# Six-axis robot arm for foam pouring

**Who needs it, and why**
- Builders of foam-moulding lines want a ready arm on its own pedestal, with the foam mixing head fitted. It stands beside a mould conveyor and pours from above.

**Targets**
- Volume: 1,500 a year.
- Payload: 165 kg at the face of the tool flange, with the foam head and its mount counted on top, as margin for heavier heads.
- Reach: at least 2,300 mm level from the swing axis to the wrist centre. The wrist centre also rises to at least 3,200 mm above the floor, to clear open moulds.
- The bare arm turns fully round, so one version suits any line layout.
- Speed: at least 90°/s on the first three axes, 130°/s on the next two and 200°/s on the last.
- Repeatability: ±0.5 mm.
- Mass: at most 1,700 kg installed. Floor area: at most 900 × 900 mm, cables aside.
- Any motor can be changed on site without dismantling the arm.

**What it must fit**
- Tool flange to ISO 9409-1-125-6-M10.
- Foam head: 26 kg, fed by ten lines for 200 bar, at least 8 mm bore, with fittings for 12 mm pipe.
- Our separate controller cabinet, on 200 V three-phase, 7.5 kW averaged over the cycle.
- A concrete floor with M16 anchors.
- Dust and splashes in a foam plant: IP54.

**Cost**
- Works cost of at most €30,000, without controller and foam head.

**Maker**
- A robot builder with its own machining, gear cutting, plate work, welding, painting and assembly. Castings, forgings, mouldings, springs, electronics and drive components come from regular suppliers.

---

## What the load does at full stretch

The worst case is the arm stretched out level. The payload alone loads the elbow with 165 kg × 9.81 × 1.255 m = 2.03 kN·m. With the head and its mount (about 43 kg), wrist, forearm and housing, I estimate 3.6 kN·m at the elbow and 9.2 kN·m at the shoulder.

The links follow from the reach. The shoulder sits 300 mm ahead of the swing axis, the lower arm is 1,100 mm long, and the wrist centre lies 1,030 mm ahead of the elbow and 200 mm above it. The shoulder leans forward 76°, so the level reach is 300 + 1,100 sin 76° + 1,049 = 2,417 mm.

From its own foot the arm reaches 2,859 mm high, which is too low. A 610 mm pedestal brings that to 3,469 mm. It also leaves 450 mm between its rails, so the cable clamp under the swing axis can be reached.

## Layouts weighed

| Choice | Alternative | Why it loses |
|---|---|---|
| Springs help the shoulder | Drive alone | 9.2 kN·m against 5.6 rated |
| | Counterweight | 5.8 kN·m at 0.5 m needs about 1,200 kg, far over the mass limit |
| Lower arm held on both sides | Held by the shoulder reducer alone | The spring pull alone, 0.39 m from the middle of its bearings, tilts it with 34 kN × 0.39 m = 13 kN·m, of about 12 allowed |
| Wrist motors at the elbow | Motors at the wrist | 30 kg × 9.81 × 1.03 m adds 0.30 kN·m to a fully loaded elbow, and puts electrics in the foam |
| Roll reducer at the forearm's tip | At its root | The payload's tilt on it is 1.51 kN·m instead of 0.69 |

## Precision where the lever is 2.6 m long

Every joint is a bought cycloidal reducer with preloaded main bearings. Gears come before the reducer, never after it. The swing gears have 0.22 mm of play at 175 mm radius. The 37:1 reducer divides that, leaving 0.22 / 175 / 37 × 2,622 = 0.09 mm at the flange. Behind the reducer, the same play would be 3.3 mm.

## Six drives

| Axis | Need, kN·m | Rated / peak | Speed | Motor speed |
|---|---|---|---|---|
| Swing | acceleration only | 4.4 / 11 | 110°/s | 3,390 rpm |
| Shoulder | 4.9 | 5.6 / 14 | 110°/s | 3,690 rpm |
| Elbow | 3.6 | 3.7 / 9.3 | 110°/s | 3,690 rpm |
| Roll | 0.65 | 0.95 / 2.3 | 175°/s | 3,470 rpm |
| Bend | 0.65 | 0.95 / 2.3 | 150°/s | 3,350 rpm |
| Twist | load on axis: little | 0.5 / 1.25 | 240°/s | 3,410 rpm |

The needs are estimates. The motors run to 4,000 rpm. On the twist axis, 500 N·m lets the payload sit 0.31 m off centre.

The cost aim limits me to two motor sizes: three of 35 N·m and three of 11.5 N·m. The swing motor is larger than its reducer can use (35 × 185 = 6.5 kN·m before losses), but one type serves three axes.

## Carrying the shoulder's weight on springs

Two nested springs of about 150 N/mm together pull a crank pin 170 mm behind the shoulder axis. They give 13 kN with the arm upright. At full lean the rod is 137 mm further out, so they give 13 + 150 × 0.137 = 34 kN, or 5.8 kN·m. That leaves the drive 3.4 kN·m there, and 4.9 at most, near 35°.

The pull lies 320 mm to one side. A plate cheek on the turret therefore carries the arm's far side in a spherical roller bearing. Its outer ring floats, so the reducer alone locates the arm along the shoulder axis.

## A full turn with cables inside

The swing motor stands 210 mm off the axis, which leaves a 100 mm bore for the cables. They stand free for 630 mm between two clamps, so half a turn twists them by 180 / 0.63 = 286° a metre. A fixed end stop would take a piece out of the turn. The turret's dog instead tips a lever to either side, against a buffer.

The cable tube is open at the top. Water drains through an open well, and a bulkhead keeps the connector box apart from it.

## Three shafts through one forearm

Concentric splined tubes run through the forearm to the wrist. They turn fast ahead of the reducers and carry little: 2,300 / 66 = 35 N·m at most. Bevel and mitre gears turn the corner to the bend and twist reducers. The drives are coupled, so the controller moves several motors for one axis.

The forearm stands still. At its root, 2.5 kN·m on a section modulus of 254 cm³ gives 10 MPa, so stiffness and casting set its 12 to 14 mm wall.

## Pieces and how they are made

| Family | Material | Process and what it asks |
|---|---|---|
| Base, turret, lower arm, balancer castings, wrist and bend housings, wrist cheek | Ductile iron | Sand cast, milled; 3 mm stock, cored rooms |
| Elbow housing, forearm, motor plate | Aluminium A356 | Sand cast, milled; washers under the joint screws of housing and forearm |
| Twist adapter | Aluminium 6061-T6 | Milled from block |
| Gears | 16MnCr5 | Turned, hobbed or milled, hardened; 20 mm hob run-out behind the wheels' splines |
| Wrist shafts, drive tubes, pins, tool flange | 42CrMo4 | Turned or sawn; splines hobbed or shaped |
| Shoulder journal, spring plate | C45 | Turned |
| Pedestal | S235 | Sawn, cut, welded; top ground and drilled afterwards |
| Turret cheek, hose tray, covers | S235 | Plate cut by plasma or laser |
| Balancer springs | Spring steel | Coiled, shot-peened |
| Feed pipes | S235 | Bent tube, zinc-plated |

At 1,500 a year, sand casting pays for its patterns and gives closed boxes in one piece. Cost keeps the heavy lower links in iron. Aluminium goes only where its weight loads the elbow.

## Ten hoses above the arm

Ten steel pipes lie in clamps on a tray above the forearm. Hoses arch from them to the head, clear of the joints. At 200 bar a 12 × 1.5 pipe sees 71 MPa at its bore.

## Assembly and service

The turret goes onto the base with its reducer, then come the lower arm, the cheek and the balancer. A jack screw holds the balancer's rod out while both ends are pinned. The upper arm follows, then the wrist, covers and cables. The finished arm is bolted to the anchored pedestal.

Wrist motors come out with their pinion or coupling on, since the 104 mm pinion passes the 110 mm motor seat. The swing pinion stays in its own bearing. Any axis that carries weight must be propped before its motor comes off, since the brake goes with it. A prop doesn't stop the springs from lifting an unloaded arm, so the jack screw must be packed with the arm, and the service manual must have it turned in against the rod before the shoulder motor comes off. The parts list lacks this screw so far. At full lean the M20 screw then carries 34 kN / 245 mm² = 139 MPa.

## Check against the brief

- **Payload 165 kg plus head:** not shown yet. With forearm and wrist stretched out level, the elbow carries 3.6 of its rated 3.7 kN·m. A forearm 150 mm longer would add 208 kg × 9.81 × 0.15 m = 0.31 kN·m, and a lasting hold would then be about 6 % over the rating. The margin is only 3 %, and with the wrist centre level with the elbow the load sits 19 mm further out, which takes another 208 kg × 9.81 × 0.019 m = 0.04 kN·m of it. So the elbow's load must still be confirmed with weighed parts. If it passes 3.7 kN·m, the wrist castings must get lighter or the elbow reducer larger.
- **Reach and height:** met, 2,417 and 3,469 mm, where 2,300 and 3,200 are asked.
- **Full turn:** met for the bare arm, ±180°. With the hoses on, the controller must narrow swing, roll, bend and twist. Bent fully back, the head's column would press on the hoses where they leave the forearm. The head also sweeps 203 mm round the twist axis. To twist right round in front of the shoulder drum, it needs the wrist centre 300 + 212 + 203 = 715 mm from the swing axis. The arm rests at 734 mm, and the controller must keep the head from striking the arm nearer in.
- **Speeds:** to be tested, shoulder and elbow under full load. The gearing allows at least 110, 150 and 240°/s in the three groups. Lifting the shoulder's 4.9 kN·m at 90°/s takes 4.9 × 1.57 = 7.7 kW, and the elbow's 3.6 kN·m takes 5.7 kW, more than the 5.5 kW that the main motor is rated for. It is therefore bought as a type that also gives 32 N·m at 3,015 rpm for 2 s, the time of half a turn. The shoulder needs 4,900 / 201 = 24.4 N·m, or 30.5 if the gears lose a fifth. At 42 A for 35 N·m, the 32 N·m take 38 A, which may ask for larger amplifiers in the cabinet. What the present ones give must still be checked.
- **Repeatability:** to be tested.
- **Mass:** met, 1,480 kg by estimate, against 1,700.
- **Floor area:** met, 776 × 776 mm at the floor, and 797 mm deep over the sockets, within 900 × 900. The swing axis sits 60 mm off the pedestal's centre, so that the base's foot stays on the pedestal. The stretched arm would tip a loose pedestal, so it has holes for eight M16 anchors. Their pull in the hardest stop must still be worked out, and compared with what the floor's concrete bears.
- **Motor change:** to be tested, with the jack screw and the balancer's cap holding the springs' full 34 kN. Every motor does come out without dismantling the arm.
- **Tool flange:** met: 125 mm circle, six M10, 80 mm pilot.
- **Feed lines:** bore met in pipes and fittings, 9 mm against 8; fittings for 12 mm pipe met, size 12L; 200 bar to be tested. The hoses are drawn only by their 18 mm outside, so their bore of at least 8 mm must still be specified.
- **Supply of 7.5 kW:** to be tested over a real cycle.
- **IP54:** to be tested.
- **Cost:** not costed; the parts must be priced against the €30,000 before release. Two motor sizes, iron sand castings and springs instead of a larger shoulder drive serve it.

Two trade-offs remain. The shoulder reducer's tilt in a hard swing is estimated at 10.7 of about 12 kN·m. The bevel gears have straight teeth, which run louder than spiral ones and must be lapped in marked pairs.

design.py (build123d, millimetres) builds the pieces and their assembly, and ends with product, the parts list, where each made piece names the folder of its shop programs. Its other words: bodies: what moves as one, the first standing still; joins: how the copies of a body hold; joints: a tree, each at 0 in the pose drawn; stops: copies that meet at the end of a range; loops: pins that close a linkage; couples: gears, screws, belts and cables; followers: pushed along until they touch; springs: their two ends; cables: drawn only; order: each copy with the way it comes from, and how far; show: about six seconds of the product at work; stands: false if it is held, hung or bolted down; mounted: what a wall, door or bench holds; pushed: stays until it is moved on; yearly: how many are made in a year; spec: the ratings, loads, sizes and flows of such a product; drives: what moves each axis; tools: tool points with their payload; harnesses: wires and cables with their ends, holds and runs, cut to length; tolerances: datums, sizes and fits that matter, by piece. Part 1 of 5:

FILE: design.py
"""Six-axis industrial robot arm, 165 kg, on a pedestal, with a foam mixing head.

Each link is drawn in a frame of its own: x forward, y to the robot's left, z up, with all axes at zero.
"""
from collections import namedtuple
from math import acos, atan, atan2, copysign, cos, degrees, hypot, pi, radians, sin, sqrt, tan

from build123d import *


# ---------------------------------------------------------------- axes and pose
PEDESTAL_H, BASE_SHIFT = 610, 60
SHOULDER_X, SHOULDER_Z = 300, 710
LOWER_ARM, ELBOW_RISE, FOREARM, FLANGE_X = 1100, 200, 1030, 225
POSE = {"swing": 93, "shoulder": -34, "elbow": 44, "roll": 0, "bend": 80, "twist": 0}  # the head can twist right round in front of the shoulder
# The elbow is counted against the lower arm; against the horizon its travel is -230 to +141.
# These are the controller's limits. Swing, shoulder and elbow meet buffers a little beyond them.
TRAVEL = {"swing": (-180, 180), "shoulder": (-60, 76), "elbow": (-170, 65),
          "roll": (-360, 360), "bend": (-125, 125), "twist": (-360, 360)}
OVERRUN = 2

# ---------------------------------------------------------------- shop sizes
STOCK = 3  # machining allowance on castings
LEAD = 0.5  # lead-in chamfer
EDGE = 1  # chamfer on the cut edges that a hand meets
CAST_EDGE = STOCK + EDGE  # cast on round a joint face, so that this chamfer is left after milling
RUN_OUT, UNDERCUT = 20, 4  # room for a 42 mm hob before a shoulder, and for a shaper's chips at the end of a blind spline or keyway
SLIP, TIGHT, SNUG = 0.04, 0.05, 0.01  # play of a spigot; interference of a press fit, and of a bearing ring (k5, N6)
SEATED = 0.02  # interference of an outer ring in aluminium, or under a rocking load
SHIM = 0.5  # DIN 988; picked at assembly to set a bevel gear's mesh
PITCH = {3: 0.5, 4: 0.7, 5: 0.8, 6: 1, 8: 1.25, 10: 1.5, 12: 1.75, 16: 2, 20: 2.5}
TAP_DRILL = {3: 2.5, 4: 3.3, 5: 4.2, 6: 5, 8: 6.8, 10: 8.5, 12: 10.2, 16: 14, 20: 17.5}
CLEAR = {3: 3.4, 4: 4.5, 5: 5.5, 6: 6.6, 8: 9, 10: 11, 12: 13.5, 16: 17.5, 20: 22}
HEAD = {3: 5.5, 4: 7, 5: 8.5, 6: 10, 8: 13, 10: 16, 12: 18, 16: 24, 20: 30}  # ISO 4762
HEX_KEY = {3: 2.5, 4: 3, 5: 4, 6: 5, 8: 6, 10: 8, 12: 10, 16: 14, 20: 17}
X, Y, Z = Vector(1, 0, 0), Vector(0, 1, 0), Vector(0, 0, 1)
CUT = Mode.SUBTRACT

# ---------------------------------------------------------------- machined features
# Each lies on a plane whose normal points out of the metal.
Facing = namedtuple("Facing", "plane width height")  # an open flat
Seat = namedtuple("Seat", "plane d depth hole spigot fit", defaults=(0, 0, 0, False))  # round a cored hole or a spigot
BackFace = namedtuple("BackFace", "plane d inner")  # the screw side of a flange
RingGroove = namedtuple("RingGroove", "plane d width")  # in a bore: for a DIN 472 circlip, or an undercut
Pocket = namedtuple("Pocket", "plane corners depth")
Holes = namedtuple("Holes", "plane points d depth kind", defaults=("drill",))  # drill, blind, ream, blind ream, flat, tap, tap through
Round = namedtuple("Round", "start outside inside", defaults=((),))  # turned steps: (diameter, z where it ends)
Gear = namedtuple("Gear", "module teeth start end angle backlash", defaults=(20, 0.08))
Bevel = namedtuple("Bevel", "module teeth mate face")
Groove = namedtuple("Groove", "d start end")
Keyway = namedtuple("Keyway", "width to start end")  # DIN 6885, in a hub


def face(origin, normal):
    return Plane(origin, x_dir=Y if abs(normal.X) > 0.5 else X, z_dir=normal)


def polar(r, angle):
    return r * cos(radians(angle)), r * sin(radians(angle))


def ring(pcd, count):
    return [polar(pcd / 2, (k + 0.5) * 360 / count) for k in range(count)]


def four(a, b):
    return [(a, b), (-a, b), (-a, -b), (a, -b)]


def box(u0, u1, v0, v1, r=0):
    return [(u0, v0, r), (u1, v0, r), (u1, v1, r), (u0, v1, r)]


def inside_corner(u, v, r):
    """The fillet between a floor at v and a wall that rises at u."""
    return [(u - r, v - 1), (u + 1, v - 1), (u + 1, v + r), (u, v + r), (u, v, r), (u - r, v)]


def clearance(holes, grip):
    """The holes in the piece, grip thick, that is screwed onto these tapped ones."""
    return Holes(holes.plane.offset(grip), holes.points, CLEAR[holes.d], grip)


def level(z):
    return face((0, 0, z), Z)


def under(z):
    return face((0, 0, z), -Z)


def plug_hole(origin, normal, wall):
    return Holes(face(origin, normal), CENTRE, 10, wall, "tap through")


def nipple_hole(origin, normal, wall):
    return Holes(face(origin, normal), CENTRE, 8, wall, "tap through")


def zero_hole(origin, normal):
    # One on each side of a joint: the two pins of the zeroing gauge enter only with the axis at zero
    return Holes(face(origin, normal), CENTRE, 6, 7, "blind ream")


def mirrored(half):
    return half + [(x, -y, r) for x, y, r in half[::-1]]


CENTRE = [(0, 0)]
SIDE = Plane.XZ  # side views: corners are (x, z), and the plane's normal is -y

# ---------------------------------------------------------------- bought units
# Reducers: z = 0 is the output face, the input lies toward +z. "through": the carrier has through holes
# and the case is tapped; otherwise the other way round.
Reducer = namedtuple("Reducer", "flange lip flange_t spigot spigot_l case_holes case_m carrier core height recess recess_l "
                                "carrier_holes carrier_m bore pinion planet gear_t cord through")


def between_cranks(pcd, count, step):
    return [polar(pcd / 2, 60 + 120 * k + (j - (count - 1) / 2) * step) for k in range(3) for j in range(count)]


SWING_RV = Reducer(460, 50, 30, 390, 15, ring(428, 24), 12, 340, 330, 120, 200, 8, between_cranks(280, 4, 24), 16, 150, 148, 84, 12, 3, False)
SHOULDER_RV = Reducer(380, 25, 35, 320, 15, ring(350, 24), 12, 280, 272, 85, 160, 8, between_cranks(234, 4, 14), 16, 36, 36, 110, 14, 3, True)
ELBOW_RV = Reducer(300, 18, 27, 248, 13, ring(274, 18), 10, 218, 212, 70, 120, 8, between_cranks(180, 4, 18), 16, 32, 32, 78, 12, 3, True)
WRIST_RV = Reducer(192, 12, 20, 156, 10, ring(176, 12), 8, 140, 126, 52, 90, 5, between_cranks(122, 4, 24), 8, 48, 52, 40, 10, 2, False)
TWIST_RV = Reducer(170, 10, 20, 134, 8, ring(154, 12)[1:-1], 8, 122, 106, 48, 70, 5, between_cranks(98, 3, 20), 8, 28, 24, 42, 10, 2, False)

# Motors: z = 0 is the flange face, the shaft points to +z.
Motor = namedtuple("Motor", "square flange_t pilot pcd m stator brake length cap shaft shaft_l key rotor rotor_l plug")
MAIN_MOTOR = Motor(180, 18, 114.3, 200, 12, 165, 220, 280, 112, 35, 60, 10, 102, 110, 40)
WRIST_MOTOR = Motor(130, 12, 110, 145, 8, 125, 168, 212, 86, 24, 60, 8, 70, 80, 23)
PILOT_L, KEY_L, SOCKET_H = 4, 25, 14
SHAFT_THREAD, DRAW_GRIP = Holes(level(MAIN_MOTOR.shaft_l), CENTRE, 10, 22, "tap"), 36  # a screw draws the input gear onto the motor's shaft
COLLAR_D, COLLAR_Z, END_THREAD = 28, 20, Holes(level(WRIST_MOTOR.shaft_l), CENTRE, 6, 14, "tap")  # on a wrist motor it draws the hub against the shaft's collar
Clamp = namedtuple("Clamp", "bore height span")  # DIN 3015-1, groups 4 and 5; the two halves are drawn as one
TRUNK_CLAMP, ARM_CLAMP = Clamp(30, 42, 40), Clamp(35, 58, 52)
BEARINGS = {"6011": (55, 90, 18), "6914 C3": (70, 100, 16), "6909 C3": (45, 68, 12), "6808": (40, 52, 7), "6009": (45, 75, 16), "6903 C3": (17, 30, 7),
            "6803": (17, 26, 5), "3003": (17, 35, 14), "6203": (17, 40, 12), "6814": (70, 90, 10), "BS2-2208": (40, 80, 28)}
Receptacle = namedtuple("Receptacle", "insert contacts flange screws thread pitch body pins")  # MIL-DTL-5015 box receptacles for rear mounting, with a tapped flange
MAIN_SOCKET = Receptacle("40-10", "4 size 4, 9 size 8 (46 A), 16 size 16", 69.85, 55.55, 63.5, 1.588, 60, ring(45, 9) + ring(18, 4) + [polar(25, 40 * k) for k in range(6)])
WRIST_SOCKET = Receptacle("32-76", "19 size 12 (23 A)", 57.15, 44.45, 50.8, 1.411, 47.6, ring(34, 12) + ring(17, 6))
SIGNAL_SOCKET, SOCKET_BACK = WRIST_SOCKET._replace(insert="32-73", contacts="46 size 16 (13 A)"), 24
BUFFER_D, BUFFER_H = 50, 20


def motor_seat(plane, motor, hole):
    return Seat(plane, motor.pilot, PILOT_L + 1, hole, fit=True)


def motor_holes(plane, motor, depth, kind="tap"):
    return Holes(plane, ring(motor.pcd, 4), motor.m, depth, kind)


def case_plane(output, rv):
    """The housing's face under a reducer's flange, from the plane of its output face."""
    return Plane(output.offset(rv.lip + rv.flange_t).origin, x_dir=output.x_dir, z_dir=-output.z_dir)


def case_seat(output, rv, d):
    plane, cored = case_plane(output, rv), rv.spigot - 2 * STOCK
    return [Seat(plane, d, 0, cored), Seat(plane, rv.spigot, rv.spigot_l + 1, cored, fit=True)]


def carrier_seat(output, rv, d, hole=0):
    top = output.offset(rv.recess_l - 1)
    return [Seat(top, rv.recess + 20, 0, hole), Seat(top, d, rv.recess_l - 1, spigot=rv.recess - SLIP, fit=True)]


def clamp_holes(plane, clamp):
    return Holes(plane, [(0, clamp.span / 2), (0, -clamp.span / 2)], 6, 13, "tap")


# ---------------------------------------------------------------- pedestal
PEDESTAL_W, LEG, RAIL_H, TUBE_WALL, TUBE_R = 760, 100, 60, 5, 10
TOP_T, FLOOR_T, FLOOR_W, FLOOR_OPENING, TOP_OPENING = 24.5, 15, 776, 420, 420
TOP_STOCK = 25  # ground flat after welding
LEG_L, RAIL_L, LEG_AT = PEDESTAL_H - TOP_T - FLOOR_T, PEDESTAL_W - 2 * LEG, (PEDESTAL_W - LEG) / 2
GUSSET, LOW_GUSSET, GUSSET_T = 120, 60, 10
ANCHORS, ANCHOR_D = four(245, 170) + four(170, 245), 18

# ---------------------------------------------------------------- base
FOOT_T, BASE_TOP, BASE_CEILING, BOX_X, BOX_W, BOX_H = 40, 120, 90, -440, 380, 148
FOOT_HALF = [(320, 250, 30), (250, 330, 30), (150, 330, 40), (50, 298, 60), (-60, 298, 60), (-160, 335, 40), (-320, 325, 50), (-432, 212, 10)]
BASE_CONE = [(0, 30), (258, 30), (200, 100, 12), (170, 104, 6), (170, BASE_TOP - EDGE), (170 - CAST_EDGE, BASE_TOP + STOCK),
             (103, BASE_TOP + STOCK), (103, 130), (0, 130)]
BASE_BOX = [(BOX_X - 20, 2), (BOX_X - 20, BOX_H, 10), (-262, BOX_H, 30), (-205, 98, 30), (-60, 98, 20), (-60, 2)]
# A bulkhead parts the sealed connector box from the well under the swing axis. The well is open below: it drains, and is reached through the pedestal
BOX_FLOOR, BULKHEAD_X, BULKHEAD_T, TRUNK_Z = 14, -224, 12, 45
BOX_ROOM = [(-422, BOX_FLOOR, 9), (-422, 133, 10), (-268, 133, 20), (BULKHEAD_X - BULKHEAD_T, 96, 10), (BULKHEAD_X - BULKHEAD_T, BOX_FLOOR, 9)]
WELL = [(BULKHEAD_X, -30), (BULKHEAD_X, 84, 9), (-100, 84), (-100, -30)]
# The window passes the harness with its plugs on. A split frame closes it; its holes are those of a 24-pole heavy-duty connector.
ENTRY, ENTRY_WINDOW, ENTRY_W, ENTRY_H, ENTRY_T = face((BULKHEAD_X, 0, TRUNK_Z), X), box(-56, 56, -26, 26, 8), 147, 73, 17
ENTRY_SEAT = Pocket(under(0), box(BULKHEAD_X, BULKHEAD_X + 21, -88, 88, 10.25), TRUNK_Z + ENTRY_H / 2 + 1)
ENTRY_HOLES = Holes(ENTRY.offset(-BULKHEAD_T).reverse(), four(65, 16), 5, BULKHEAD_T, "tap through")
FOOT_BOLTS, FOOT_SCREWS, JACK_SCREWS = four(285, 225) + four(190, 295), four(150, 290) + [(275, 175), (275, -175), (-335, 250), (-335, -250)], four(238, 262)
FOOT_DOWELS = [(0, 278), (0, -278)]
# The swing stop is a lever that the turret's dog tips over to either side, so that the axis can make a whole turn.
STOP_PIVOT, STOP_TILT, STOP_HALF, STOP_T, STOP_REACH, STOP_Z = face((-405, 0, 161), Z), 22, 16, 25, 85, 176
STOP_LEVER = mirrored([(155, STOP_HALF, 15), (50, STOP_HALF, 20), (28, 24, 20), (-24, 24, 23)])
STOP_SIDES = [Plane((STOP_PIVOT.origin.X, 0, STOP_Z), x_dir=(*polar(1, s * STOP_TILT), 0), z_dir=(*polar(1, s * (STOP_TILT - 90)), 0)).offset(-STOP_HALF - BUFFER_H) for s in (1, -1)]
SWING_BUFFERS = [Holes(side, [(STOP_REACH, 0)], 10, 20, "tap") for side in STOP_SIDES]
STOP_LUG, STOP_LUG_W = [(0, -36), (0, 28, 4), (24, 28, 10), (90, -36)], 54
STOP_LUGS = [Plane(side.origin + side.x_dir * STOP_REACH, x_dir=-side.z_dir, z_dir=Z.cross(side.z_dir)) for side in STOP_SIDES]
STOP_THREAD, STOP_BORE = Holes(STOP_PIVOT, CENTRE, 16, 28, "tap through"), Holes(level(STOP_T), CENTRE, 20, STOP_T, "ream")
SWING_ZERO = polar(262, 165)  # a pin drops through the turret into the base at zero
# Old grease leaves the swing reducer at its lowest point
DRAIN_PLUG = Holes(face((203, 0, 105), X), CENTRE, 16, 20, "tap")
DRAIN = [Holes(DRAIN_PLUG.plane, CENTRE, 13.5, 138, "blind"), Holes(level(127), [(70, 0)], 10, 22, "blind"), DRAIN_PLUG]
SWING_OUT = level(BASE_TOP)
PANEL = face((BOX_X, 0, 76), -X)
PANEL_W, PANEL_H, PANEL_T = 372, 136, 4
PANEL_OUTLINE, PANEL_OPENING = box(-PANEL_W / 2, PANEL_W / 2, -PANEL_H / 2, PANEL_H / 2, 6), box(-166, 166, -52, 52, 8)
GASKET_T, GASKET_FITTED = 1.5, 1.2
PANEL_HOLES = Holes(PANEL, four(176, 45) + [(0, 61), (0, -61)], 6, 10, "tap")
SOCKETS = {"Main power": ((124, 12), MAIN_SOCKET), "Wrist power": ((46, 12), WRIST_SOCKET), "Encoder": ((-26, 12), SIGNAL_SOCKET)}
BOARD_AT, BOARD_W, BOARD_H, BOARD_T, BOARD_HOLES, STANDOFF = (-113, 0), 92, 88, 1.6, four(41, 39), 10
BATTERY_AT, BATTERY_SCREWS = (20, -37), [(-36, 0), (36, 0)]
CABLE_TUBE = Round(100, [(110.08, 127), (110, 325)], [(100, 325)])
# An angle under the cable tube holds the trunk on the swing axis. It is clamped on the trunk first, and screwed on from below
ANGLE_W, ANGLE_H, ANGLE_T, ANGLE_L, ANGLE_PAD = 80, 40, 8, 60, face((84, 0, 84), -Z)
ANGLE_CORNER = Plane((TRUNK_CLAMP.height / 2, 0, ANGLE_PAD.origin.Z - ANGLE_T), x_dir=X, z_dir=-Y)
ANGLE_HOLES, BASE_CLAMP = Holes(ANGLE_PAD, [(0, 18), (0, -18)], 8, 14, "tap"), face((0, 25, 0), -X)
# Each earth wire has a screw of its own, on a bare seat behind the panel opening: the supply's, the lower arm's and the connector plate's
EARTH_RIB, LUG_T = face((-370, 0, 110), -X), 1.5
EARTH_HOLES = [Holes(face(EARTH_RIB.origin + Y * y, -X), CENTRE, 6, 12.5, "tap") for y in (-40, 0, 40)]
PANEL_EARTH = Holes(face((80, -38, 0), -Z), CENTRE, 6, PANEL_T, "tap through")
BASE_CUTS = {
    "underside, front": [Facing(face((130, 0, 0), -Z), 400, 680), Seat(under(BASE_CEILING), 312, 0, spigot=248), Pocket(ANGLE_PAD, box(-30, 30, -44, 44, 11), 0)],
    "underside, rear": [Facing(face((-255, 0, 0), -Z), 390, 680), ENTRY_SEAT],
    "top": [Seat(STOP_PIVOT, 62), *carrier_seat(SWING_OUT, SWING_RV, 350, 100), Seat(level(127), 110, 27, 100, fit=True),
            *[Seat(face((*p, FOOT_T), Z), 38) for p in FOOT_BOLTS], *[Seat(face((*p, FOOT_T), Z), 30) for p in FOOT_SCREWS]],
    "rear": [Facing(PANEL, BOX_W + 10, BOX_H + 10), *[Seat(hole.plane, 30) for hole in EARTH_HOLES]]}
BASE_HOLES = [Holes(level(FOOT_T), FOOT_BOLTS, CLEAR[20], FOOT_T), Holes(level(FOOT_T), FOOT_SCREWS, CLEAR[16], FOOT_T),
              Holes(under(0), JACK_SCREWS, 16, FOOT_T + STOCK, "tap through"), Holes(under(0), FOOT_DOWELS, 16, FOOT_T + STOCK, "ream"),
              Holes(SWING_OUT, SWING_RV.carrier_holes, CLEAR[16], BASE_TOP - BASE_CEILING), PANEL_HOLES, *EARTH_HOLES, ANGLE_HOLES,
              ENTRY_HOLES, STOP_THREAD, *SWING_BUFFERS, *DRAIN, Holes(level(BOX_H), [SWING_ZERO], 8, 10, "blind ream")]

# ---------------------------------------------------------------- turret
TURRET_R, TURRET_WALL, GALLERY_Z, DOME_Z, DECK_Z, DECK_T = 295, 18, 250, 297, 480, 36
PAD_Z = DECK_Z + 4
SWING_PINION, CENTRE_GEAR = Gear(2.5, 28, 163, 189, backlash=0.11), Gear(2.5, 140, 148, 170, backlash=0.11)
TOWER = polar(SWING_PINION.module * (SWING_PINION.teeth + CENTRE_GEAR.teeth) / 2, 132)
TOWER_TOP = face((*TOWER, 455), Z)
TOWER_BORE = 140
TOWER_SHAPE = [(0, GALLERY_Z - 5), (66, GALLERY_Z - 5), (66, 392, 60), (84, 434), (0, 434)]
TOWER_RIB = [(54, 270), (91, 434), (54, 434)]
WALL_RIB = mirrored([(TURRET_R + 16, 32, 18), (TURRET_R - 4, 46, 16), (TURRET_R - 8, 62, 0), (TURRET_R - 45, 62, 0)])
WALL_RIB_SIDE = [(TURRET_R - 12, GALLERY_Z), (TURRET_R + 18, 284, 20), (TURRET_R + 18, DECK_Z - 1, 16), (TURRET_R - 32, DECK_Z - 1), (TURRET_R - 32, DECK_Z - 25),
                 (TURRET_R - 12, DECK_Z - 25)]
TOWER_GROOVE = RingGroove(TOWER_TOP.offset(19.85 - TOWER_BORE), 94.7, 1.85)  # over the pinion's bearing
TURRET_FLOOR = [(0, 197), (246, 197), (TURRET_R, 232, 14), (TURRET_R, GALLERY_Z + 12, 4), (TURRET_R - TURRET_WALL, GALLERY_Z + 12, 4),
                (TURRET_R - TURRET_WALL - 3, GALLERY_Z, 5), (212, GALLERY_Z, 8), (208, 315, 16), (0, 315)]
DECK = [(462, -292, 20), (462, 205, 50), (215, 205, 20), (112, 276, 10), (96, 110, 40), (37, 70, 15), (37, -100, 40), (-420, -100, 30),
        (-420, -540, 30), (-240, -540, 40), (-130, -350, 60), (130, -350, 60), (230, -292, 60)]
DRUM_R, DRUM_Y, DRUM_FACE, RECESS_Y, SHOULDER_MOTOR_Y = 212, 20, 185, 150, 175
DRUM = [(0, DRUM_Y), (DRUM_R, DRUM_Y, 5), (DRUM_R, DRUM_FACE, 8), (196, DRUM_FACE, 4), (190, RECESS_Y + STOCK), (140, RECESS_Y + STOCK, 8),
        (128, SHOULDER_MOTOR_Y + STOCK), (0, SHOULDER_MOTOR_Y + STOCK)]
DRUM_FOOT = [(140, 460), (450, 460), (430, 540, 40), (450, 600), (150, 600), (165, 540, 40)]
FEED_PAD_X = 400  # ahead of this the drum's foot is solid: the riser feeds the drum through it
STOP_BLOCK = [(410, 450), (462, 450), (556, 560, 8), (556, 584), (470, 604), (410, 560)]
STOP_PANEL = [(472, 488, 6), (538, 565, 6), (490, 578, 6), (462, 530, 6)]
STOP_CORE = [(448, 458, 8), (506, 532, 24), (502, 578, 20), (444, 578, 26)]
FRONT_BUFFER = Plane((528, 62, 590.5), x_dir=Y, z_dir=(sin(radians(13)), 0, cos(radians(13))))
REAR_BUFFER = face((168, -185, DECK_Z), Z)
SHOULDER_AXIS = face((SHOULDER_X, 0, SHOULDER_Z), Y)
ARM_FACE_Y = 10
SHOULDER_OUT = SHOULDER_AXIS.offset(ARM_FACE_Y)
SHOULDER_MOTOR = SHOULDER_AXIS.offset(SHOULDER_MOTOR_Y)
SEAL_D, SEAL_DEPTH, SLEEVE_D = 72, 25, 55  # lip seals on the input gears
PIVOT = Vector(-330, -320, 760)  # balancer trunnions
TRUNNION_Y, STAND_T, STAND_FOOT_T, STAND_BOLTS, STAND_PINS = 150, 40, 25, four(68, 27), [(46, 28), (-46, -28)]
STANDS = [face((PIVOT.X, PIVOT.Y + s * (TRUNNION_Y + 1 + STAND_T / 2), PAD_Z), Z) for s in (1, -1)]
# The cheek carries the lower arm's far side on a bearing, beside the balancer's pull. Its rear edge clears the crank
CHEEK = face((385, -264, PAD_Z), Z)
CHEEK_HEEL, CHEEK_FRONT, CHEEK_T, CHEEK_BOLTS = -144, 66, 40, [(42 - 32 * k, 0) for k in range(5)]
CHEEK_SIDE = [(CHEEK_HEEL, -STOCK), (CHEEK_FRONT, -STOCK), (CHEEK_FRONT, 340, 14), (15, 340, 20), (-155, 280, 60), (-155, 185, 60), (-92, 75, 60), (CHEEK_HEEL, 10, 10)]
CHEEK_BORE = Seat(face((SHOULDER_X - CHEEK.origin.X, SHOULDER_Z - PAD_Z, CHEEK_T / 2), Z), BEARINGS["BS2-2208"][1], CHEEK_T + 0.5, 72, fit=True)
SWING_DOG, SWING_DOG_Z = box(258, 292, -20, 20, 6), 162
# A post holds the trunk high over the base: 630 mm of it lie on the swing axis and share the twist
POST_SEAT, POST_H, POST_T = Plane((37, 0, DECK_Z - DECK_T / 2), x_dir=Z, z_dir=-X), 298, 10
POST_HOLES, POST_CLAMP = Holes(POST_SEAT, [(0, 26), (0, -26)], 8, 18, "tap"), face((POST_H, 0, POST_T), Z)
POST = mirrored([(POST_H + 16, 30, 6), (-16, 38, 6)])
DECK_CLAMP = Plane((50, -315, DECK_Z), x_dir=(0.5, -1, 0), z_dir=Z)
SWING_CASE_HOLES = Holes(case_plane(SWING_OUT, SWING_RV), SWING_RV.case_holes, 12, 24, "tap")
SWING_MOTOR_HOLES = motor_holes(TOWER_TOP, MAIN_MOTOR, 24, "tap through")
SHOULDER_MOTOR_HOLES = motor_holes(SHOULDER_MOTOR, MAIN_MOTOR, 26)
SHOULDER_CASE_HOLES = Holes(SHOULDER_AXIS.offset(RECESS_Y), SHOULDER_RV.case_holes, CLEAR[12], 80)
STAND_HOLES = [Holes(stand, STAND_BOLTS, 12, 24, "tap") for stand in STANDS]
STAND_DOWELS = [Holes(stand, STAND_PINS, 10, 20, "blind ream") for stand in STANDS]
CHEEK_HOLES = Holes(face(CHEEK.origin - Z * (DECK_T + 1), -Z), CHEEK_BOLTS, CLEAR[12], DECK_T + 1)
TURRET_PLUGS = [plug_hole((*polar(150, 185), 315), Z, 18), plug_hole((*polar(150, 92), 315), Z, 18),
                plug_hole((SHOULDER_X, SHOULDER_MOTOR_Y, SHOULDER_Z + 110), Y, 55), plug_hole((SHOULDER_X, SHOULDER_MOTOR_Y, SHOULDER_Z - 110), Y, 55)]
TURRET_CUTS = {
    "underside": [*case_seat(SWING_OUT, SWING_RV, 510), Seat(under(DOME_Z), 130, 12, 120, fit=True)],
    "top": [Seat(TOWER_TOP, 256, 0, 82), motor_seat(TOWER_TOP, MAIN_MOTOR, 82), Seat(TOWER_TOP.offset(-5), 90, TOWER_BORE - 5, 82, fit=True), TOWER_GROOVE,
            Pocket(CHEEK, box(CHEEK_HEEL - 16, CHEEK_FRONT + 14, -30, 30, 11), 0), *[Pocket(stand, box(-98, 98, -48, 48, 11), 0) for stand in STANDS]],
    "reducer side": case_seat(SHOULDER_OUT, SHOULDER_RV, 384),
    "motor side": [Seat(SHOULDER_MOTOR, 276, 0, 64), motor_seat(SHOULDER_MOTOR, MAIN_MOTOR, 64),
                   Seat(SHOULDER_MOTOR.offset(-5), SEAL_D, SEAL_DEPTH - 5, 64, fit=True), Seat(SHOULDER_CASE_HOLES.plane, 372, 0, spigot=328)]}
TURRET_CUTS["underside"] += [Seat(face(CHEEK_HOLES.plane.from_local_coords(p), -Z), 24) for p in CHEEK_BOLTS]
TURRET_HOLES = [SWING_CASE_HOLES, SWING_MOTOR_HOLES, SHOULDER_MOTOR_HOLES, SHOULDER_CASE_HOLES, *STAND_HOLES, CHEEK_HOLES, *TURRET_PLUGS,
                Holes(FRONT_BUFFER, CENTRE, 10, 20, "tap"), Holes(REAR_BUFFER, CENTRE, 10, 20, "tap"),
                POST_HOLES, clamp_holes(DECK_CLAMP, ARM_CLAMP), *STAND_DOWELS,
                Holes(level(GALLERY_Z), [SWING_ZERO], 8, 46, "ream"), zero_hole((SHOULDER_X - DRUM_R, 35, SHOULDER_Z), -X)]
SWING_PINION_BLANK = Round(15, [(50, TOWER_BORE - 26), (SLEEVE_D + SNUG, TOWER_BORE), (62, SWING_PINION.start), (75, SWING_PINION.end)], [(MAIN_MOTOR.shaft, 61)])
SWING_PINION_GROOVE = Groove(52, TOWER_BORE - 20.15, TOWER_BORE - 18)  # DIN 471: the pinion hangs on its bearing by a circlip
SWING_UNDERCUT = RingGroove(level(SWING_PINION_BLANK.inside[0][1] - 1), 43, UNDERCUT)
WEB_Z, WEB_T = 154, 10  # the centre gear's web lies in the middle of its rim, so that it quenches flat
CENTRE_GEAR_BLANK = Round(CENTRE_GEAR.start, [(355, CENTRE_GEAR.end)], [(310, WEB_Z), (124, WEB_Z + WEB_T), (310, CENTRE_GEAR.end)])
CENTRE_GEAR_HOLES = Holes(level(WEB_Z), ring(156, 8), 8, 12, "tap through")

# ---------------------------------------------------------------- lower arm
ARM_WALL, ARM_EDGE, HUB_Y, HEAD_Y, HEAD_R, ELBOW_FACE_Y = 13, 24, -232, -386, 160, -220
# Sections: z, rear and front x, right and left y.
ARM_FOOT = [(-25, -60, 195, -222, 0), (172, -99, 274, -240, 4)]
ARM_SHANK = [(170, -95, 266, -235, 0), (330, -20, 256, -272, -38), (490, 16, 248, -315, -104), (670, 18, 238, -356, -186), (850, -5, 228, -377, -226),
             (1000, -45, 212, -380, -229), (1110, -70, 172, -380, -229), (1190, -60, 118, -380, -229)]
ARM_SEAM = box(120, 279, -236, 8, ARM_EDGE)  # the bead where foot and shank meet
CRANK, CRANK_Y = 170, -290  # balancer pin
HEEL = [(-40, -110), (-223, -30, 40), (-266, 49, 10), (-245, 88, 20), (-60, 140)]
DOG = [(122, 151), (162, 235, 6), (150, 262, 8), (45, 325, 12), (12, 200)]
ARM_SHOULDER, ARM_ELBOW = face((0, ARM_FACE_Y, 0), Y), face((0, ELBOW_FACE_Y, LOWER_ARM), Y)
ARM_COVERS = [face((0, HUB_Y, 0), -Y), face((0, HEAD_Y, LOWER_ARM), -Y)]
ARM_COVER_D, ARM_COVER_PCD, ARM_OPENING, COVER_T, HUB_WALL = 216, 196, 170, 3, 20
ARM_COVER_HOLES = [Holes(ARM_COVERS[0], ring(ARM_COVER_PCD, 12), 6, HUB_WALL, "tap through"), Holes(ARM_COVERS[1], ring(ARM_COVER_PCD, 6), 6, 11, "tap")]
# A flanged journal closes the hub's opening, and runs in the cheek's bearing
JOURNAL_SEAT, JOURNAL_FLANGE, JOURNAL_COLLAR, JOURNAL_END = Seat(ARM_COVERS[0], ARM_OPENING + 2 * STOCK, 13, ARM_OPENING, fit=True), 7, 18, 45.5
JOURNAL = Round(1 - JOURNAL_SEAT.depth, [(JOURNAL_SEAT.d - SLIP, 0), (ARM_COVER_D, JOURNAL_FLANGE), (58, JOURNAL_COLLAR - 1.5), (48, JOURNAL_COLLAR), (40 + SNUG, JOURNAL_END)])
JOURNAL_THREAD = Holes(level(JOURNAL_END), CENTRE, 16, 26, "tap")
JOURNAL_HOLES = [Holes(level(JOURNAL_FLANGE), ARM_COVER_HOLES[0].points, CLEAR[6], JOURNAL_FLANGE),
                 Holes(level(JOURNAL_FLANGE), ARM_COVER_HOLES[0].points, 11, JOURNAL_FLANGE - COVER_T, "flat")]
CRANK_FACE = face((-CRANK, CRANK_Y, 0), -Y)
ARM_CLAMPS = [Plane((x, -380, z), x_dir=Z, z_dir=-Y) for x, z in ((130, 450), (130, 700))]
ARM_CUTS = {
    "shoulder seat": carrier_seat(ARM_SHOULDER, SHOULDER_RV, 310),
    "elbow seat": carrier_seat(ARM_ELBOW, ELBOW_RV, 250),
    "cover side": [*[Seat(plane, 232, 0, ARM_OPENING) for plane in ARM_COVERS], JOURNAL_SEAT, Seat(CRANK_FACE, 110, 0, 40), Seat(CRANK_FACE, 50, 56, 40, fit=True)]}
ARM_HOLES = [Holes(ARM_SHOULDER, SHOULDER_RV.carrier_holes, 16, 26, "tap"), Holes(ARM_ELBOW, ELBOW_RV.carrier_holes, 16, 26, "tap"),
             *ARM_COVER_HOLES, *[clamp_holes(plane, ARM_CLAMP) for plane in ARM_CLAMPS]]
SLING_BOSS, BRACKET_BOSS = face((254, -235, 490), X), face((250, -235, 546), X)
# Spare threads for the user's hose brackets, on the front and on the side
BRACKET_HOLES = [Holes(BRACKET_BOSS, CENTRE, 10, 22, "tap through"),
                 Holes(Plane((58, -214, 780), x_dir=X, z_dir=(0, 1, 0.2)), [(-16, -32), (-16, 12), (20, 0)], 10, 20, "tap through")]
ARM_EARTH = Holes(ARM_CLAMPS[1], [(0, 54)], 6, 12.5, "tap")
# The elbow's stop bar rides on the far side of the elbow housing. Its flank meets one buffer on the arm, and its end the other
BAR_END, BAR_UNDER, BAR_SEAT_Y, BAR_T, BAR_W, BAR_FRONT = 25, 190, -236, 40, 50, 236
ELBOW_BUFFERS = [Holes(Plane(Pos(0, 0, LOWER_ARM) * Rot(0, angle, 0) * face((x, BAR_SEAT_Y - BAR_T / 2, z), normal).offset(-BUFFER_H).location), CENTRE, 10, 20, "tap")
                 for angle, x, z, normal in ((TRAVEL["elbow"][1] + OVERRUN, 200, BAR_UNDER, Z), (TRAVEL["elbow"][0] - OVERRUN, BAR_END, BAR_UNDER + BAR_W / 2, X))]
ARM_HOLES += [Holes(SLING_BOSS, CENTRE, 20, 24, "tap through"), *BRACKET_HOLES, ARM_EARTH, *ELBOW_BUFFERS, zero_hole((-205, -7, 0), -X), zero_hole((-HEAD_R, -238, LOWER_ARM), -X)]

# ---------------------------------------------------------------- balancer: z runs from the trunnions to the crank pin
CRANK_AT = Vector(SHOULDER_X - CRANK * cos(radians(POSE["shoulder"])), PIVOT.Y, SHOULDER_Z + CRANK * sin(radians(POSE["shoulder"])))
EYE_Z = (CRANK_AT - PIVOT).length
CAN_R, CAN_BORE, CAN_REAR, CAN_FLOOR, CAN_FRONT = 125, 117, -226, 268, 332
GUIDE_BORE = Seat(under(CAN_REAR), 230, 178, 224, fit=True)  # the spring plate runs in it
CAN = [(GUIDE_BORE.hole / 2, CAN_REAR - STOCK), (140 - CAST_EDGE, CAN_REAR - STOCK), (140, CAN_REAR + EDGE), (140, CAN_REAR + 24, 4),
       (CAN_R, CAN_REAR + 36, 10), (CAN_R, 288, 20), (42, 292, 8), (42, CAN_FRONT - EDGE), (42 - CAST_EDGE, CAN_FRONT + STOCK),
       (20, CAN_FRONT + STOCK), (20, CAN_FLOOR), (40, CAN_FLOOR), (42, CAN_FLOOR - 10), (51, CAN_FLOOR - 10), (53, CAN_FLOOR),
       (CAN_BORE, CAN_FLOOR, 4), (CAN_BORE, -48), (GUIDE_BORE.hole / 2, -58)]
# A jack screw in the cap's middle pushes the rod out, to hang or unhook the balancer. Without it the spring plate rests on the cap's rim.
CAP = [(0, -61), (18, -61), (60, -56, 100), (108, -30, 40), (116, -15), (140, -15), (140, STOCK), (108, STOCK), (100, -24, 30), (58, -47, 90), (26, -51, 4), (22, -36), (0, -36)]
JACK_THREAD = Holes(level(-36), CENTRE, 20, 25, "tap through")
CAP_T = 12
CAP_HOLES = Holes(under(CAN_REAR), ring(258, 8), 8, 16, "tap")
TRUNNIONS = [face((0, s * TRUNNION_Y, 0), s * Y) for s in (1, -1)]
ROD_D, ROD_L, EYE_NECK, EYE_D, EYE_T = 40, 575, 85, 108, 36
PISTON_Z = EYE_Z - EYE_NECK - ROD_L
PISTON = Round(-22, [(GUIDE_BORE.d - 2, 0), (162, 12), (108, 20)], [(CLEAR[20], 0), (ROD_D + 0.1, 20)])
GUIDE_GROOVE = Groove(GUIDE_BORE.d - 5, -16, -6)
AIR_HOLES = Holes(under(PISTON.start), ring(76, 6), 18, 42)  # the air passes from one side of the plate to the other
Spring = namedtuple("Spring", "wire d coils free fitted")
SPRING_WIRE = "51CrV4, 1400 MPa"
OUTER_SPRING, INNER_SPRING = Spring(26, 218, 8, 580, CAN_FLOOR - PISTON_Z), Spring(20, 152, 10.5, 515, CAN_FLOOR - PISTON_Z - 12)  # shot-peened and preset; 700 MPa at most, half the wire's strength
BUSH_L, BUSH_DEPTH, WIPER = 40, 60, (ROD_D, 50, 7)
BUSH = Round(0, [(WIPER[1] + TIGHT, BUSH_L)], [(ROD_D + 0.12, BUSH_L)])  # pressing in closes the bore by 0.04
# The inner ring of each needle bearing is pressed against its pin's shoulder at the bench, and passes the stand's bore with the pin.
NEEDLE_BORE, NEEDLE_RACE, NEEDLE_D, NEEDLE_W, STAND_BORE = 40, 48, 62, 22, 50
PIN_SHANK, STAND_CORED = STAND_BORE - 0.02, STAND_BORE - 8
TRUNNION_PIN = Round(-STAND_T - 2 - NEEDLE_W, [(NEEDLE_BORE + SNUG, -STAND_T - 1), (PIN_SHANK, 0), (80, 10)])
BUSH_NIPPLE, PIN_NIPPLE = nipple_hole((0, -42, CAN_FRONT - 14), -Y, 19), nipple_hole((0, 0, 10), Z, 12)
TRUNNION_SCREWS = ring(66, 4)
CRANK_SHANK = 50.08  # a heavy press fit: its seat stays shut all round under the rod's pull
CRANK_PIN = Round(-54, [(CRANK_SHANK, 0), (58, 14.5), (48, 16), (40 + SNUG, 43.5)])
STAND_H = PIVOT.Z - PAD_Z
STAND_WEB = [(-84, 10), (84, 10), (38, STAND_H), (-38, STAND_H)]
STAND_FACES = [face((0, s * STAND_T / 2, STAND_H), s * Y) for s in (1, -1)]
STAND_LEDGES = [Pocket(face((0, s * 40, STAND_FOOT_T + 13), s * Y), box(-100, 100, -13, 13, 10.5), 24) for s in (1, -1)]
STAND_CUTS = {"foot": [Facing(under(0), 190, 94)],
              "outer side": [Seat(STAND_FACES[0], 104, 0, STAND_CORED), Seat(STAND_FACES[0], STAND_BORE, STAND_T + STOCK + 0.5, STAND_CORED, fit=True), STAND_LEDGES[0]],
              "inner side": [Seat(STAND_FACES[1], 104, 0, STAND_CORED), STAND_LEDGES[1]]}
STAND_DRILLED = [Holes(under(0), STAND_BOLTS, CLEAR[12], STAND_FOOT_T + STOCK), Holes(under(0), [(x, -y) for x, y in STAND_PINS], 10, STAND_FOOT_T + STOCK, "ream")]
STAND_THREADS = Holes(STAND_FACES[0], TRUNNION_SCREWS, 8, 18, "tap")
CAN_CUTS = {"rear": [Seat(under(CAN_REAR), 290, 0, GUIDE_BORE.hole)],
            "front": [Seat(level(CAN_FRONT), 96, 0, 40), Seat(level(CAN_FRONT), WIPER[1], BUSH_DEPTH, 40, fit=True), Seat(level(CAN_FRONT - BUSH_DEPTH), 44, 5, 40)],
            **{side + " trunnion": [Seat(plane, 100, 0, 48), Seat(plane, 54, 25), Seat(plane, NEEDLE_D - SEATED, NEEDLE_W, 54, fit=True)] for side, plane in zip(("left", "right"), TRUNNIONS)}}
CAP_CUTS = {"joint face": [Seat(level(0), 290, 0, 208)], "screw seats": [Seat(under(-CAP_T), 290, 0, spigot=240)]}
CAP_DRILLED = [Holes(level(0), CAP_HOLES.points, CLEAR[8], CAP_T), JACK_THREAD]
EYE = [(-21, -EYE_NECK - STOCK), (21, -EYE_NECK - STOCK), (EYE_D / 2, -25, 40), (EYE_D / 2, EYE_D / 2, 50), (-EYE_D / 2, EYE_D / 2, 50), (-EYE_D / 2, -25, 40)]
EYE_CUTS = {"bearing side": [Facing(face((0, -15, EYE_T / 2), Z), 114, 146), Seat(level(EYE_T / 2), 80 - SEATED, EYE_T / 2 + 14, 72, fit=True)],
            "back": [Facing(face((0, -15, -EYE_T / 2), -Z), 114, 146)], "neck": [Facing(face((0, -EYE_NECK, 0), -Y), 56, 42)]}
EYE_THREAD = Holes(face((0, -EYE_NECK, 0), -Y), CENTRE, 20, 30, "tap")
ROD_THREADS = [Holes(under(0), CENTRE, 20, 44, "tap"), Holes(level(ROD_L), CENTRE, 20, 44, "tap")]
ROD_FLATS = [Pocket(face((s * 18, 0, ROD_L - 17), s * X), box(-24, 24, -11, 11, 10.5), 0) for s in (1, -1)]  # for a 36 spanner
CRANK_THREAD = Holes(level(43.5), CENTRE, 16, 26, "tap")

# ---------------------------------------------------------------- elbow housing
WALL_REAR, WALL_FRONT, WALL_TOP, WALL_HALF, NOSE_X, APRON_REAR = 156, 250, 335, 212, 320, 170
WALL = [(-WALL_HALF, -125, 30), (WALL_HALF, -125, 30), (WALL_HALF, 292, 30), (60, WALL_TOP, 60), (-WALL_HALF, WALL_TOP, 24)]
NOSE, NOSE_BLEND, NOSE_BLEND_EDGE = (262, 70), 18, box(-155, 155, 40, 312, 80)  # the nose: across, and its corners
ELBOW_R, ELBOW_SCREW_Y, ELBOW_MOTOR_Y = 165, -110, -70
ELBOW_OUT, ELBOW_MOTOR = face((0, ELBOW_FACE_Y, 0), Y), face((0, ELBOW_MOTOR_Y, 0), Y)
FORE_AXIS = face((0, 0, ELBOW_RISE), X)
PLATE_X, PLATE_T = 150, 25
PLATE_SEAT = Plane((PLATE_X, 0, ELBOW_RISE), x_dir=-Y, z_dir=-X)  # corners on it: (-y, z above the forearm's axis)
PLATE = [(208, -28, 8), (208, 130, 20), (-55, 130, 50), (-208, 88, 24), (-208, -88, 16), (-60, -114, 40), (50, -114, 30), (98, -74, 20), (98, -28, 9)]
PLATE_CLEARED = [(250, -31), (250, 140), (-58, 140), (-226, 96), (-226, -117), (51, -117), (101, -75), (101, -31)]
GEAR_CASE = [(195, -14, 16), (195, 104, 16), (-30, 104, 40), (-196, 56, 16), (-196, -60, 16), (-60, -76, 20), (60, -60, 20), (88, -14, 10)]
# The link from the reducer's drum to the wall is a closed box: the swing bends and twists it sideways. Its core leaves by two windows
LINK = [(60, -145), (WALL_REAR, -124, 60), (200, -124), (200, 168), (WALL_REAR, 168), (WALL_REAR, 158, 10), (30, 158)]
LINK_OUTER_Y, LINK_INNER_Y, LINK_WALL, LINK_FILLET = -WALL_HALF, -113, 18, 12
LINK_ROOM = [(140, -92, 14), (232, -92, 14), (232, 138, 14), (84, 138, 14), (138, 94, 100), (170, 0, 100)]
LINK_WINDOWS, LINK_WINDOW_D = [(194, -56), (196, 40)], 40
PLATE_HOLES = Holes(PLATE_SEAT, [(182, 117), (85, 117), (-20, 117), (-100, 98), (-182, 77), (-185, -76), (-95, -88), (-22, -103), (83, -66)], 8, 18, "tap")
PLATE_DOWELS = Holes(PLATE_SEAT, [(135, 117), (-140, -82)], 8, 12, "ream")
MOTOR_PINION, BEND_WHEEL, ROLL_WHEEL = Gear(2, 50, 6, 22), Gear(2, 90, 153, 169), Gear(2, 90, 181, 197)
GEAR_CENTRES = MOTOR_PINION.module * (MOTOR_PINION.teeth + ROLL_WHEEL.teeth) / 2
WRIST_MOTORS = {"roll": (-GEAR_CENTRES, 0), "bend": polar(GEAR_CENTRES, 17), "twist": (0, 0)}
GEAR_ROOM, PINION_Z = 207, 50
BEARING_SCREW_HOLES = Holes(PLATE_SEAT.offset(PLATE_X - GEAR_ROOM), ring(114, 3), 6, 12.5, "tap")
FOREARM_HOLES = Holes(FORE_AXIS.offset(NOSE_X), ring(210, 12), 12, 26, "tap")
FOREARM_PILOT = 160
ELBOW_CASE_HOLES = Holes(face((0, ELBOW_SCREW_Y, 0), Y), ELBOW_RV.case_holes, CLEAR[10], 65)
ELBOW_MOTOR_HOLES = motor_holes(ELBOW_MOTOR, MAIN_MOTOR, 26)
TRAY_SEAT = face((0, 0, WALL_TOP + 3), Z)
TRAY_HOLES = Holes(TRAY_SEAT, [(x, y) for x in (190, 228) for y in (-110, -40, 30)], 10, 20, "tap")
ELBOW_PLUGS = [plug_hole((WALL_FRONT, 170, ELBOW_RISE), X, 43), plug_hole((WALL_FRONT, -168, ELBOW_RISE + 50), X, 43),
               plug_hole((-108, ELBOW_SCREW_Y + STOCK, 0), Y, 23), plug_hole((0, ELBOW_SCREW_Y + STOCK, -108), Y, 23)]
STOP_BAR_HOLES = Holes(face((199, BAR_SEAT_Y, BAR_UNDER + BAR_W / 2), -Y), [(-19, 0), (19, 0)], 16, 28, "tap")
FILLER = Holes(face((190, WALL_HALF, 165), Y), CENTRE, 20, 18, "tap through")  # into the gear case
CLIP_HOLE = Holes(Plane((208, WALL_HALF, 55), x_dir=-X, z_dir=Y), CENTRE, 6, 12.5, "tap")  # for the clip on the elbow motor's cables
CLIP_BORE, CLIP_WALL, CLIP_W, CLIP_REACH, CLIP_FOOT_T = 16, 2.5, 15, 19, 1.6
ELBOW_CUTS = {
    "nose": [Seat(FOREARM_HOLES.plane, 256, 0, 154), Seat(FOREARM_HOLES.plane, FOREARM_PILOT, 9, 154, fit=True)],
    "reducer side": [*case_seat(ELBOW_OUT, ELBOW_RV, 304), Pocket(STOP_BAR_HOLES.plane, box(-48, 48, -32, 32, 11), 0)],
    "motor side": [Seat(ELBOW_MOTOR, 250, 0, 64), motor_seat(ELBOW_MOTOR, MAIN_MOTOR, 64),
                   Seat(ELBOW_MOTOR.offset(-5), SEAL_D, SEAL_DEPTH - 5, 64, fit=True), Seat(ELBOW_CASE_HOLES.plane, 295, 0, spigot=253)],
    "gear side": [Pocket(PLATE_SEAT, PLATE_CLEARED, 0), Seat(BEARING_SCREW_HOLES.plane, 136, 0, 92), Seat(BEARING_SCREW_HOLES.plane, 100 - SEATED, 32, 92, fit=True), PLATE_DOWELS],
    "top": [Pocket(TRAY_SEAT, box(165, 250, -136, 56, 11), 0)]}
ELBOW_HOLES = [FOREARM_HOLES, ELBOW_CASE_HOLES, ELBOW_MOTOR_HOLES, PLATE_HOLES, BEARING_SCREW_HOLES, TRAY_HOLES, *ELBOW_PLUGS, FILLER, CLIP_HOLE, STOP_BAR_HOLES,
               zero_hole((-ELBOW_R, -165, 0), -X)]
PLATE_BORES = [Seat(face((*p, PLATE_T), Z), WRIST_MOTOR.pilot, PLATE_T + 0.5, WRIST_MOTOR.pilot - 2 * STOCK, fit=True) for p in WRIST_MOTORS.values()]
PLATE_FACES = [Facing(face((0, 8, z), normal), 420, 250) for z, normal in ((0, -Z), (PLATE_T, Z))]
PLATE_MOTOR_HOLES = [motor_holes(bore.plane, WRIST_MOTOR, 16) for bore in PLATE_BORES]
PLATE_DRILLED = [Holes(level(PLATE_T), PLATE_HOLES.points, CLEAR[8], PLATE_T), Holes(level(PLATE_T), PLATE_DOWELS.points, 8, PLATE_T, "ream"), *PLATE_MOTOR_HOLES]

# ---------------------------------------------------------------- drive tubes: z is the distance ahead of the elbow axis
# Involute splines, module 1, 25 degrees. The two outer tubes are bonded on their stubs at the elbow with retaining compound, and slide on those at the wrist.
# The twist tube floats between the ends of its two stubs, and stays in the arm when its motor comes off. Tubes: outside, wall, from, to.
ROLL_SPLINE, BEND_SPLINE, TWIST_SPLINE, SPLINE_L, END_FLOAT = 53, 33, 15, 26, 3
TUBE_LEAD, PILOT_NOSE = 1, 8  # countersinks in the tubes, and a plain nose on each stub that enters out of sight
ROLL_TUBE, BEND_TUBE, TWIST_TUBE = (60, 4.5, 266, 706), (40, 4.5, 254, 812), (22, 4.5, 211, 906)
COUPLING_SEAL = (36, 47, 7)  # in the bend wheel: it closes the gear case against the tubes. The head of the coupling's screw is bedded in sealant

ROLL_WHEEL_BLANK = Round(ROLL_WHEEL.start, [(184, ROLL_WHEEL.end), (78, GEAR_ROOM), (70 + SNUG, ROLL_TUBE[2] - RUN_OUT), (55, ROLL_TUBE[2] + SPLINE_L)],
                         [(68 - SNUG, 193), (60, 222), (52, 236), (42, ROLL_TUBE[2] + SPLINE_L)])
BEND_WHEEL_BLANK = Round(BEND_WHEEL.start, [(184, BEND_WHEEL.end), (51, ROLL_WHEEL.start), (45 + SNUG, 199), (44, 226), (40 + SNUG, BEND_TUBE[2] - RUN_OUT), (35, BEND_TUBE[2] + SPLINE_L)],
                         [(COUPLING_SEAL[1], BEND_WHEEL.start + COUPLING_SEAL[2]), (38, 193), (24, BEND_TUBE[2] + SPLINE_L)])
# Each wheel has its inner rings between a shoulder and a DIN 471 circlip. A screwed ring keeps the bend wheel's bearing in the roll wheel.
ROLL_WHEEL_GROOVE, BEND_WHEEL_GROOVE = Groove(67, 239, 241.65), Groove(42.5, 193, 194.85)
RETAINER, RETAINER_SCREWS = (63, 108, 3), ring(92, 4)
RETAINER_THREADS = Holes(under(ROLL_WHEEL.start), RETAINER_SCREWS, 6, ROLL_WHEEL.end - ROLL_WHEEL.start, "tap through")  # plugged while the wheel is carburised
KEY_HOLES = Holes(under(BEND_WHEEL.start), RETAINER_SCREWS, 14, BEND_WHEEL.end - BEND_WHEEL.start)  # the ring's screws go in through the bend wheel
# One pinion serves both motors, either way round.
PINION_HALF, CAP_FLANGE_T = PINION_Z - COLLAR_Z, 5
MOTOR_PINION_BLANK = Round(-PINION_HALF, [(40, MOTOR_PINION.start), (104, MOTOR_PINION.end), (40, PINION_HALF)], [(WRIST_MOTOR.shaft, PINION_HALF)])
PINION_CAP = Round(-3, [(WRIST_MOTOR.shaft - 0.3, 0), (34, CAP_FLANGE_T)], [(7, CAP_FLANGE_T)])
COUPLING_END, COUPLING_FLOOR = TWIST_TUBE[2] + SPLINE_L + PILOT_NOSE, PLATE_X - PLATE_T + WRIST_MOTOR.shaft_l + 1
COUPLING = Round(PLATE_X - PLATE_T + COLLAR_Z, [(COUPLING_SEAL[0], TWIST_TUBE[2] - RUN_OUT), (17, TWIST_TUBE[2] + SPLINE_L), (12.4, COUPLING_END)], [(WRIST_MOTOR.shaft, COUPLING_FLOOR)])
COUPLING_HOLE, COUPLING_UNDERCUT = Holes(level(COUPLING_END), CENTRE, CLEAR[6], COUPLING_END - COUPLING_FLOOR), RingGroove(level(COUPLING_FLOOR - 1), 31.8, UNDERCUT)
# Two guides centre the twist tube in the bend tube while the wrist or the motor goes on; the rear one keeps it from following the motor out.
TUBE_GUIDE, TUBE_GUIDES = Round(0, [(30.4, 16)], [(TWIST_TUBE[0] - 0.1, 16)]), (285, 750)
FOREARM_END, FOREARM_FLANGE_T, ROLL_SEAL = 798, 22, level(731)
FOREARM_CAST = [(70, 309), (83, 309), (83, 317), (120 - CAST_EDGE, 317), (120, 317 + CAST_EDGE), (120, 345 - CAST_EDGE), (120 - CAST_EDGE, 345),
                (92, 345), (86, 372, 40), (80, 570, 200), (84, 685, 40), (100, 722, 20), (100, 727), (103, 729, 2), (103, 736, 2), (100, 738),
                (100, FOREARM_END - EDGE), (100 - CAST_EDGE, FOREARM_END + STOCK), (75, FOREARM_END + STOCK), (75, 734, 5), (36, 734), (36, 718), (74, 718, 10),
                (70, 670, 60), (68, 570, 200), (72, 372, 60)]
FOREARM_CUTS = {"root": [Seat(under(312), 180, 0, 138), Seat(under(312), 250, 8, spigot=FOREARM_PILOT - SLIP, fit=True),
                         BackFace(level(NOSE_X + FOREARM_FLANGE_T), 244, 185)],
                "tip": [*case_seat(under(FOREARM - 200), WRIST_RV, 210), Seat(ROLL_SEAL, 96, 0, 72), Seat(ROLL_SEAL, 80, 8, 72, fit=True)]}
ROLL_CASE_HOLES = Holes(level(FOREARM_END), WRIST_RV.case_holes, 8, 18, "tap")
FOREARM_PLUGS = [plug_hole((0, s * 100, 750), s * Y, 26) for s in (1, -1)]
FOREARM_DRILLED = [Holes(under(NOSE_X), FOREARM_HOLES.points, CLEAR[12], FOREARM_FLANGE_T), ROLL_CASE_HOLES, *FOREARM_PLUGS, zero_hole((100, 0, 785), X)]

# ---------------------------------------------------------------- wrist: the origin is where axes 4, 5 and 6 meet
ROLL_OUT, BEND_OUT, TWIST_OUT = face((-200, 0, 0), -X), face((0, -106, 0), Y), face((205, 0, 0), -X)
NECK_FLANGE_T, CROSS_TOP = 14, 51.5
# The bend housing turns on a boss of the wrist housing, with a lip seal outside its bearing.
BARREL_Y, SEAL_Y, SUPPORT_Y, BOSS_Y = 39, 40.5, 50.5, 60.5
BOSS_D, BEND_SEAL = 70 - 2 * SNUG, (75, 90, 8)
NECK = [(0, 90), (36, 90), (46, 108, 10), (46, 175, 6), (52, 183), (73, 183), (73, 203), (48, 203), (48, 207), (0, 207)]
BARREL = [(0, -77), (96, -77), (96, -54, 3), (84, -50, 3), (84, -36, 4), (66, -26, 4), (66, BARREL_Y, 6), (56, BARREL_Y), (54, BARREL_Y + STOCK), (40.5, BARREL_Y + STOCK),
          (38, BOSS_Y + STOCK), (0, BOSS_Y + STOCK)]
BARREL_ROOM = [(0, -90), (75, -90), (75, -40, 3), (56, -38, 3), (56, 31, 4), (12, 31), (12, CROSS_TOP + STOCK), (27, CROSS_TOP + STOCK), (28, 70), (0, 70)]
CROSS_SHOULDER, CROSS_GROOVE = 33, RingGroove(face((0, 48.6, 0), Y), 37, 1.6)  # the cross shaft's bearing lies between them
# The bevel pinion's thrust goes through both neck bearings and these rings into the roll reducer's carrier. A shim under the last ring is picked to leave the end play.
NECK_SHOULDER, NECK_FLOOR, NECK_RING_D, END_PLAY = 110, WRIST_RV.recess_l - ROLL_OUT.origin.X, 74.8, 0.05
NECK_SLEEVE, NECK_RING = Round(126, [(NECK_RING_D, 181)], [(68, 181)]), Round(197 + SHIM, [(NECK_RING_D, NECK_FLOOR - END_PLAY)], [(68, NECK_FLOOR - END_PLAY)])
BOSS_SEATS = [Seat(face((0, BOSS_Y, 0), Y), 104, BOSS_Y - SUPPORT_Y + 0.5, spigot=BOSS_D, fit=True),
              Seat(face((0, SUPPORT_Y - 0.5, 0), Y), 115, SUPPORT_Y - 0.5 - BARREL_Y, spigot=BEND_SEAL[0], fit=True)]
WRIST_CUTS = {
    "roll side": [*carrier_seat(ROLL_OUT, WRIST_RV, 156, 68), Seat(ROLL_OUT.offset(4), 75, 94, 68, fit=True), Seat(ROLL_OUT.offset(-90), 63, 66, 56),
                  BackFace(face((-186, 0, 0), X), 150, 106)],
    "reducer side": case_seat(BEND_OUT, WRIST_RV, 200),
    "support side": [Seat(face((0, BOSS_Y, 0), Y), 84, 0, 52), Seat(face((0, BOSS_Y, 0), Y), 62, BOSS_Y - CROSS_TOP, 24),
                     Seat(face((0, CROSS_TOP, 0), Y), 30, 22, 24), Seat(face((0, CROSS_TOP, 0), Y), 35, CROSS_TOP - CROSS_SHOULDER, 30, fit=True), CROSS_GROOVE]}
BEND_CASE_HOLES = Holes(case_plane(BEND_OUT, WRIST_RV), WRIST_RV.case_holes, 8, 12, "tap")
WRIST_PLUGS = [plug_hole((0, 5, s * 66), s * Z, 11) for s in (1, -1)]
WRIST_ZEROS = [zero_hole((-193, 73, 0), Y), zero_hole((0, -65, 96), Z)]
WRIST_HOLES = [Holes(ROLL_OUT, WRIST_RV.carrier_holes, CLEAR[8], NECK_FLANGE_T), BEND_CASE_HOLES, *WRIST_PLUGS]
TWIST_PINION, TWIST_WHEEL = Gear(2, 26, 119, 133), Gear(2, 54, 72, 86)
SIDE_Y = TWIST_PINION.module * (TWIST_PINION.teeth + TWIST_WHEEL.teeth) / 2
BRIDGE_X, BRIDGE_FACE, GEAR_ARM_Y, COVER_Y, ADAPTER_T = 102, 136, 42, 116, 39
GEAR_ARM = [(BRIDGE_FACE + STOCK, -44), (BRIDGE_FACE + STOCK, 44), (-66, 78, 65), (-66, -78, 65)]
BRIDGE = [(0, BRIDGE_X), (60, BRIDGE_X, 8), (85, 119, 6), (85, BRIDGE_FACE + STOCK), (0, BRIDGE_FACE + STOCK)]
BRIDGE_SEAT, WRIST_COVER, CHEEK_SEAT = face((BRIDGE_FACE, 0, 0), X), face((0, COVER_Y, 0), Y), face((0, -106, 0), -Y)
SEAL_FACE = face((0, SEAL_Y, 0), -Y)
WRIST_COVER_D, WRIST_COVER_HOLES = 128, Holes(WRIST_COVER, ring(113, 6), 6, 11, "tap")
# Five M12 grip 1,800 N m by friction, and the two hardened dowels as much again.
WRIST_CHEEK_HALF, WRIST_CHEEK_X = 79, 119
WRIST_CHEEK_HOLES = Holes(CHEEK_SEAT, [(WRIST_CHEEK_X, v) for v in (-64, -41, 0, 41, 64)], 12, 22, "tap")
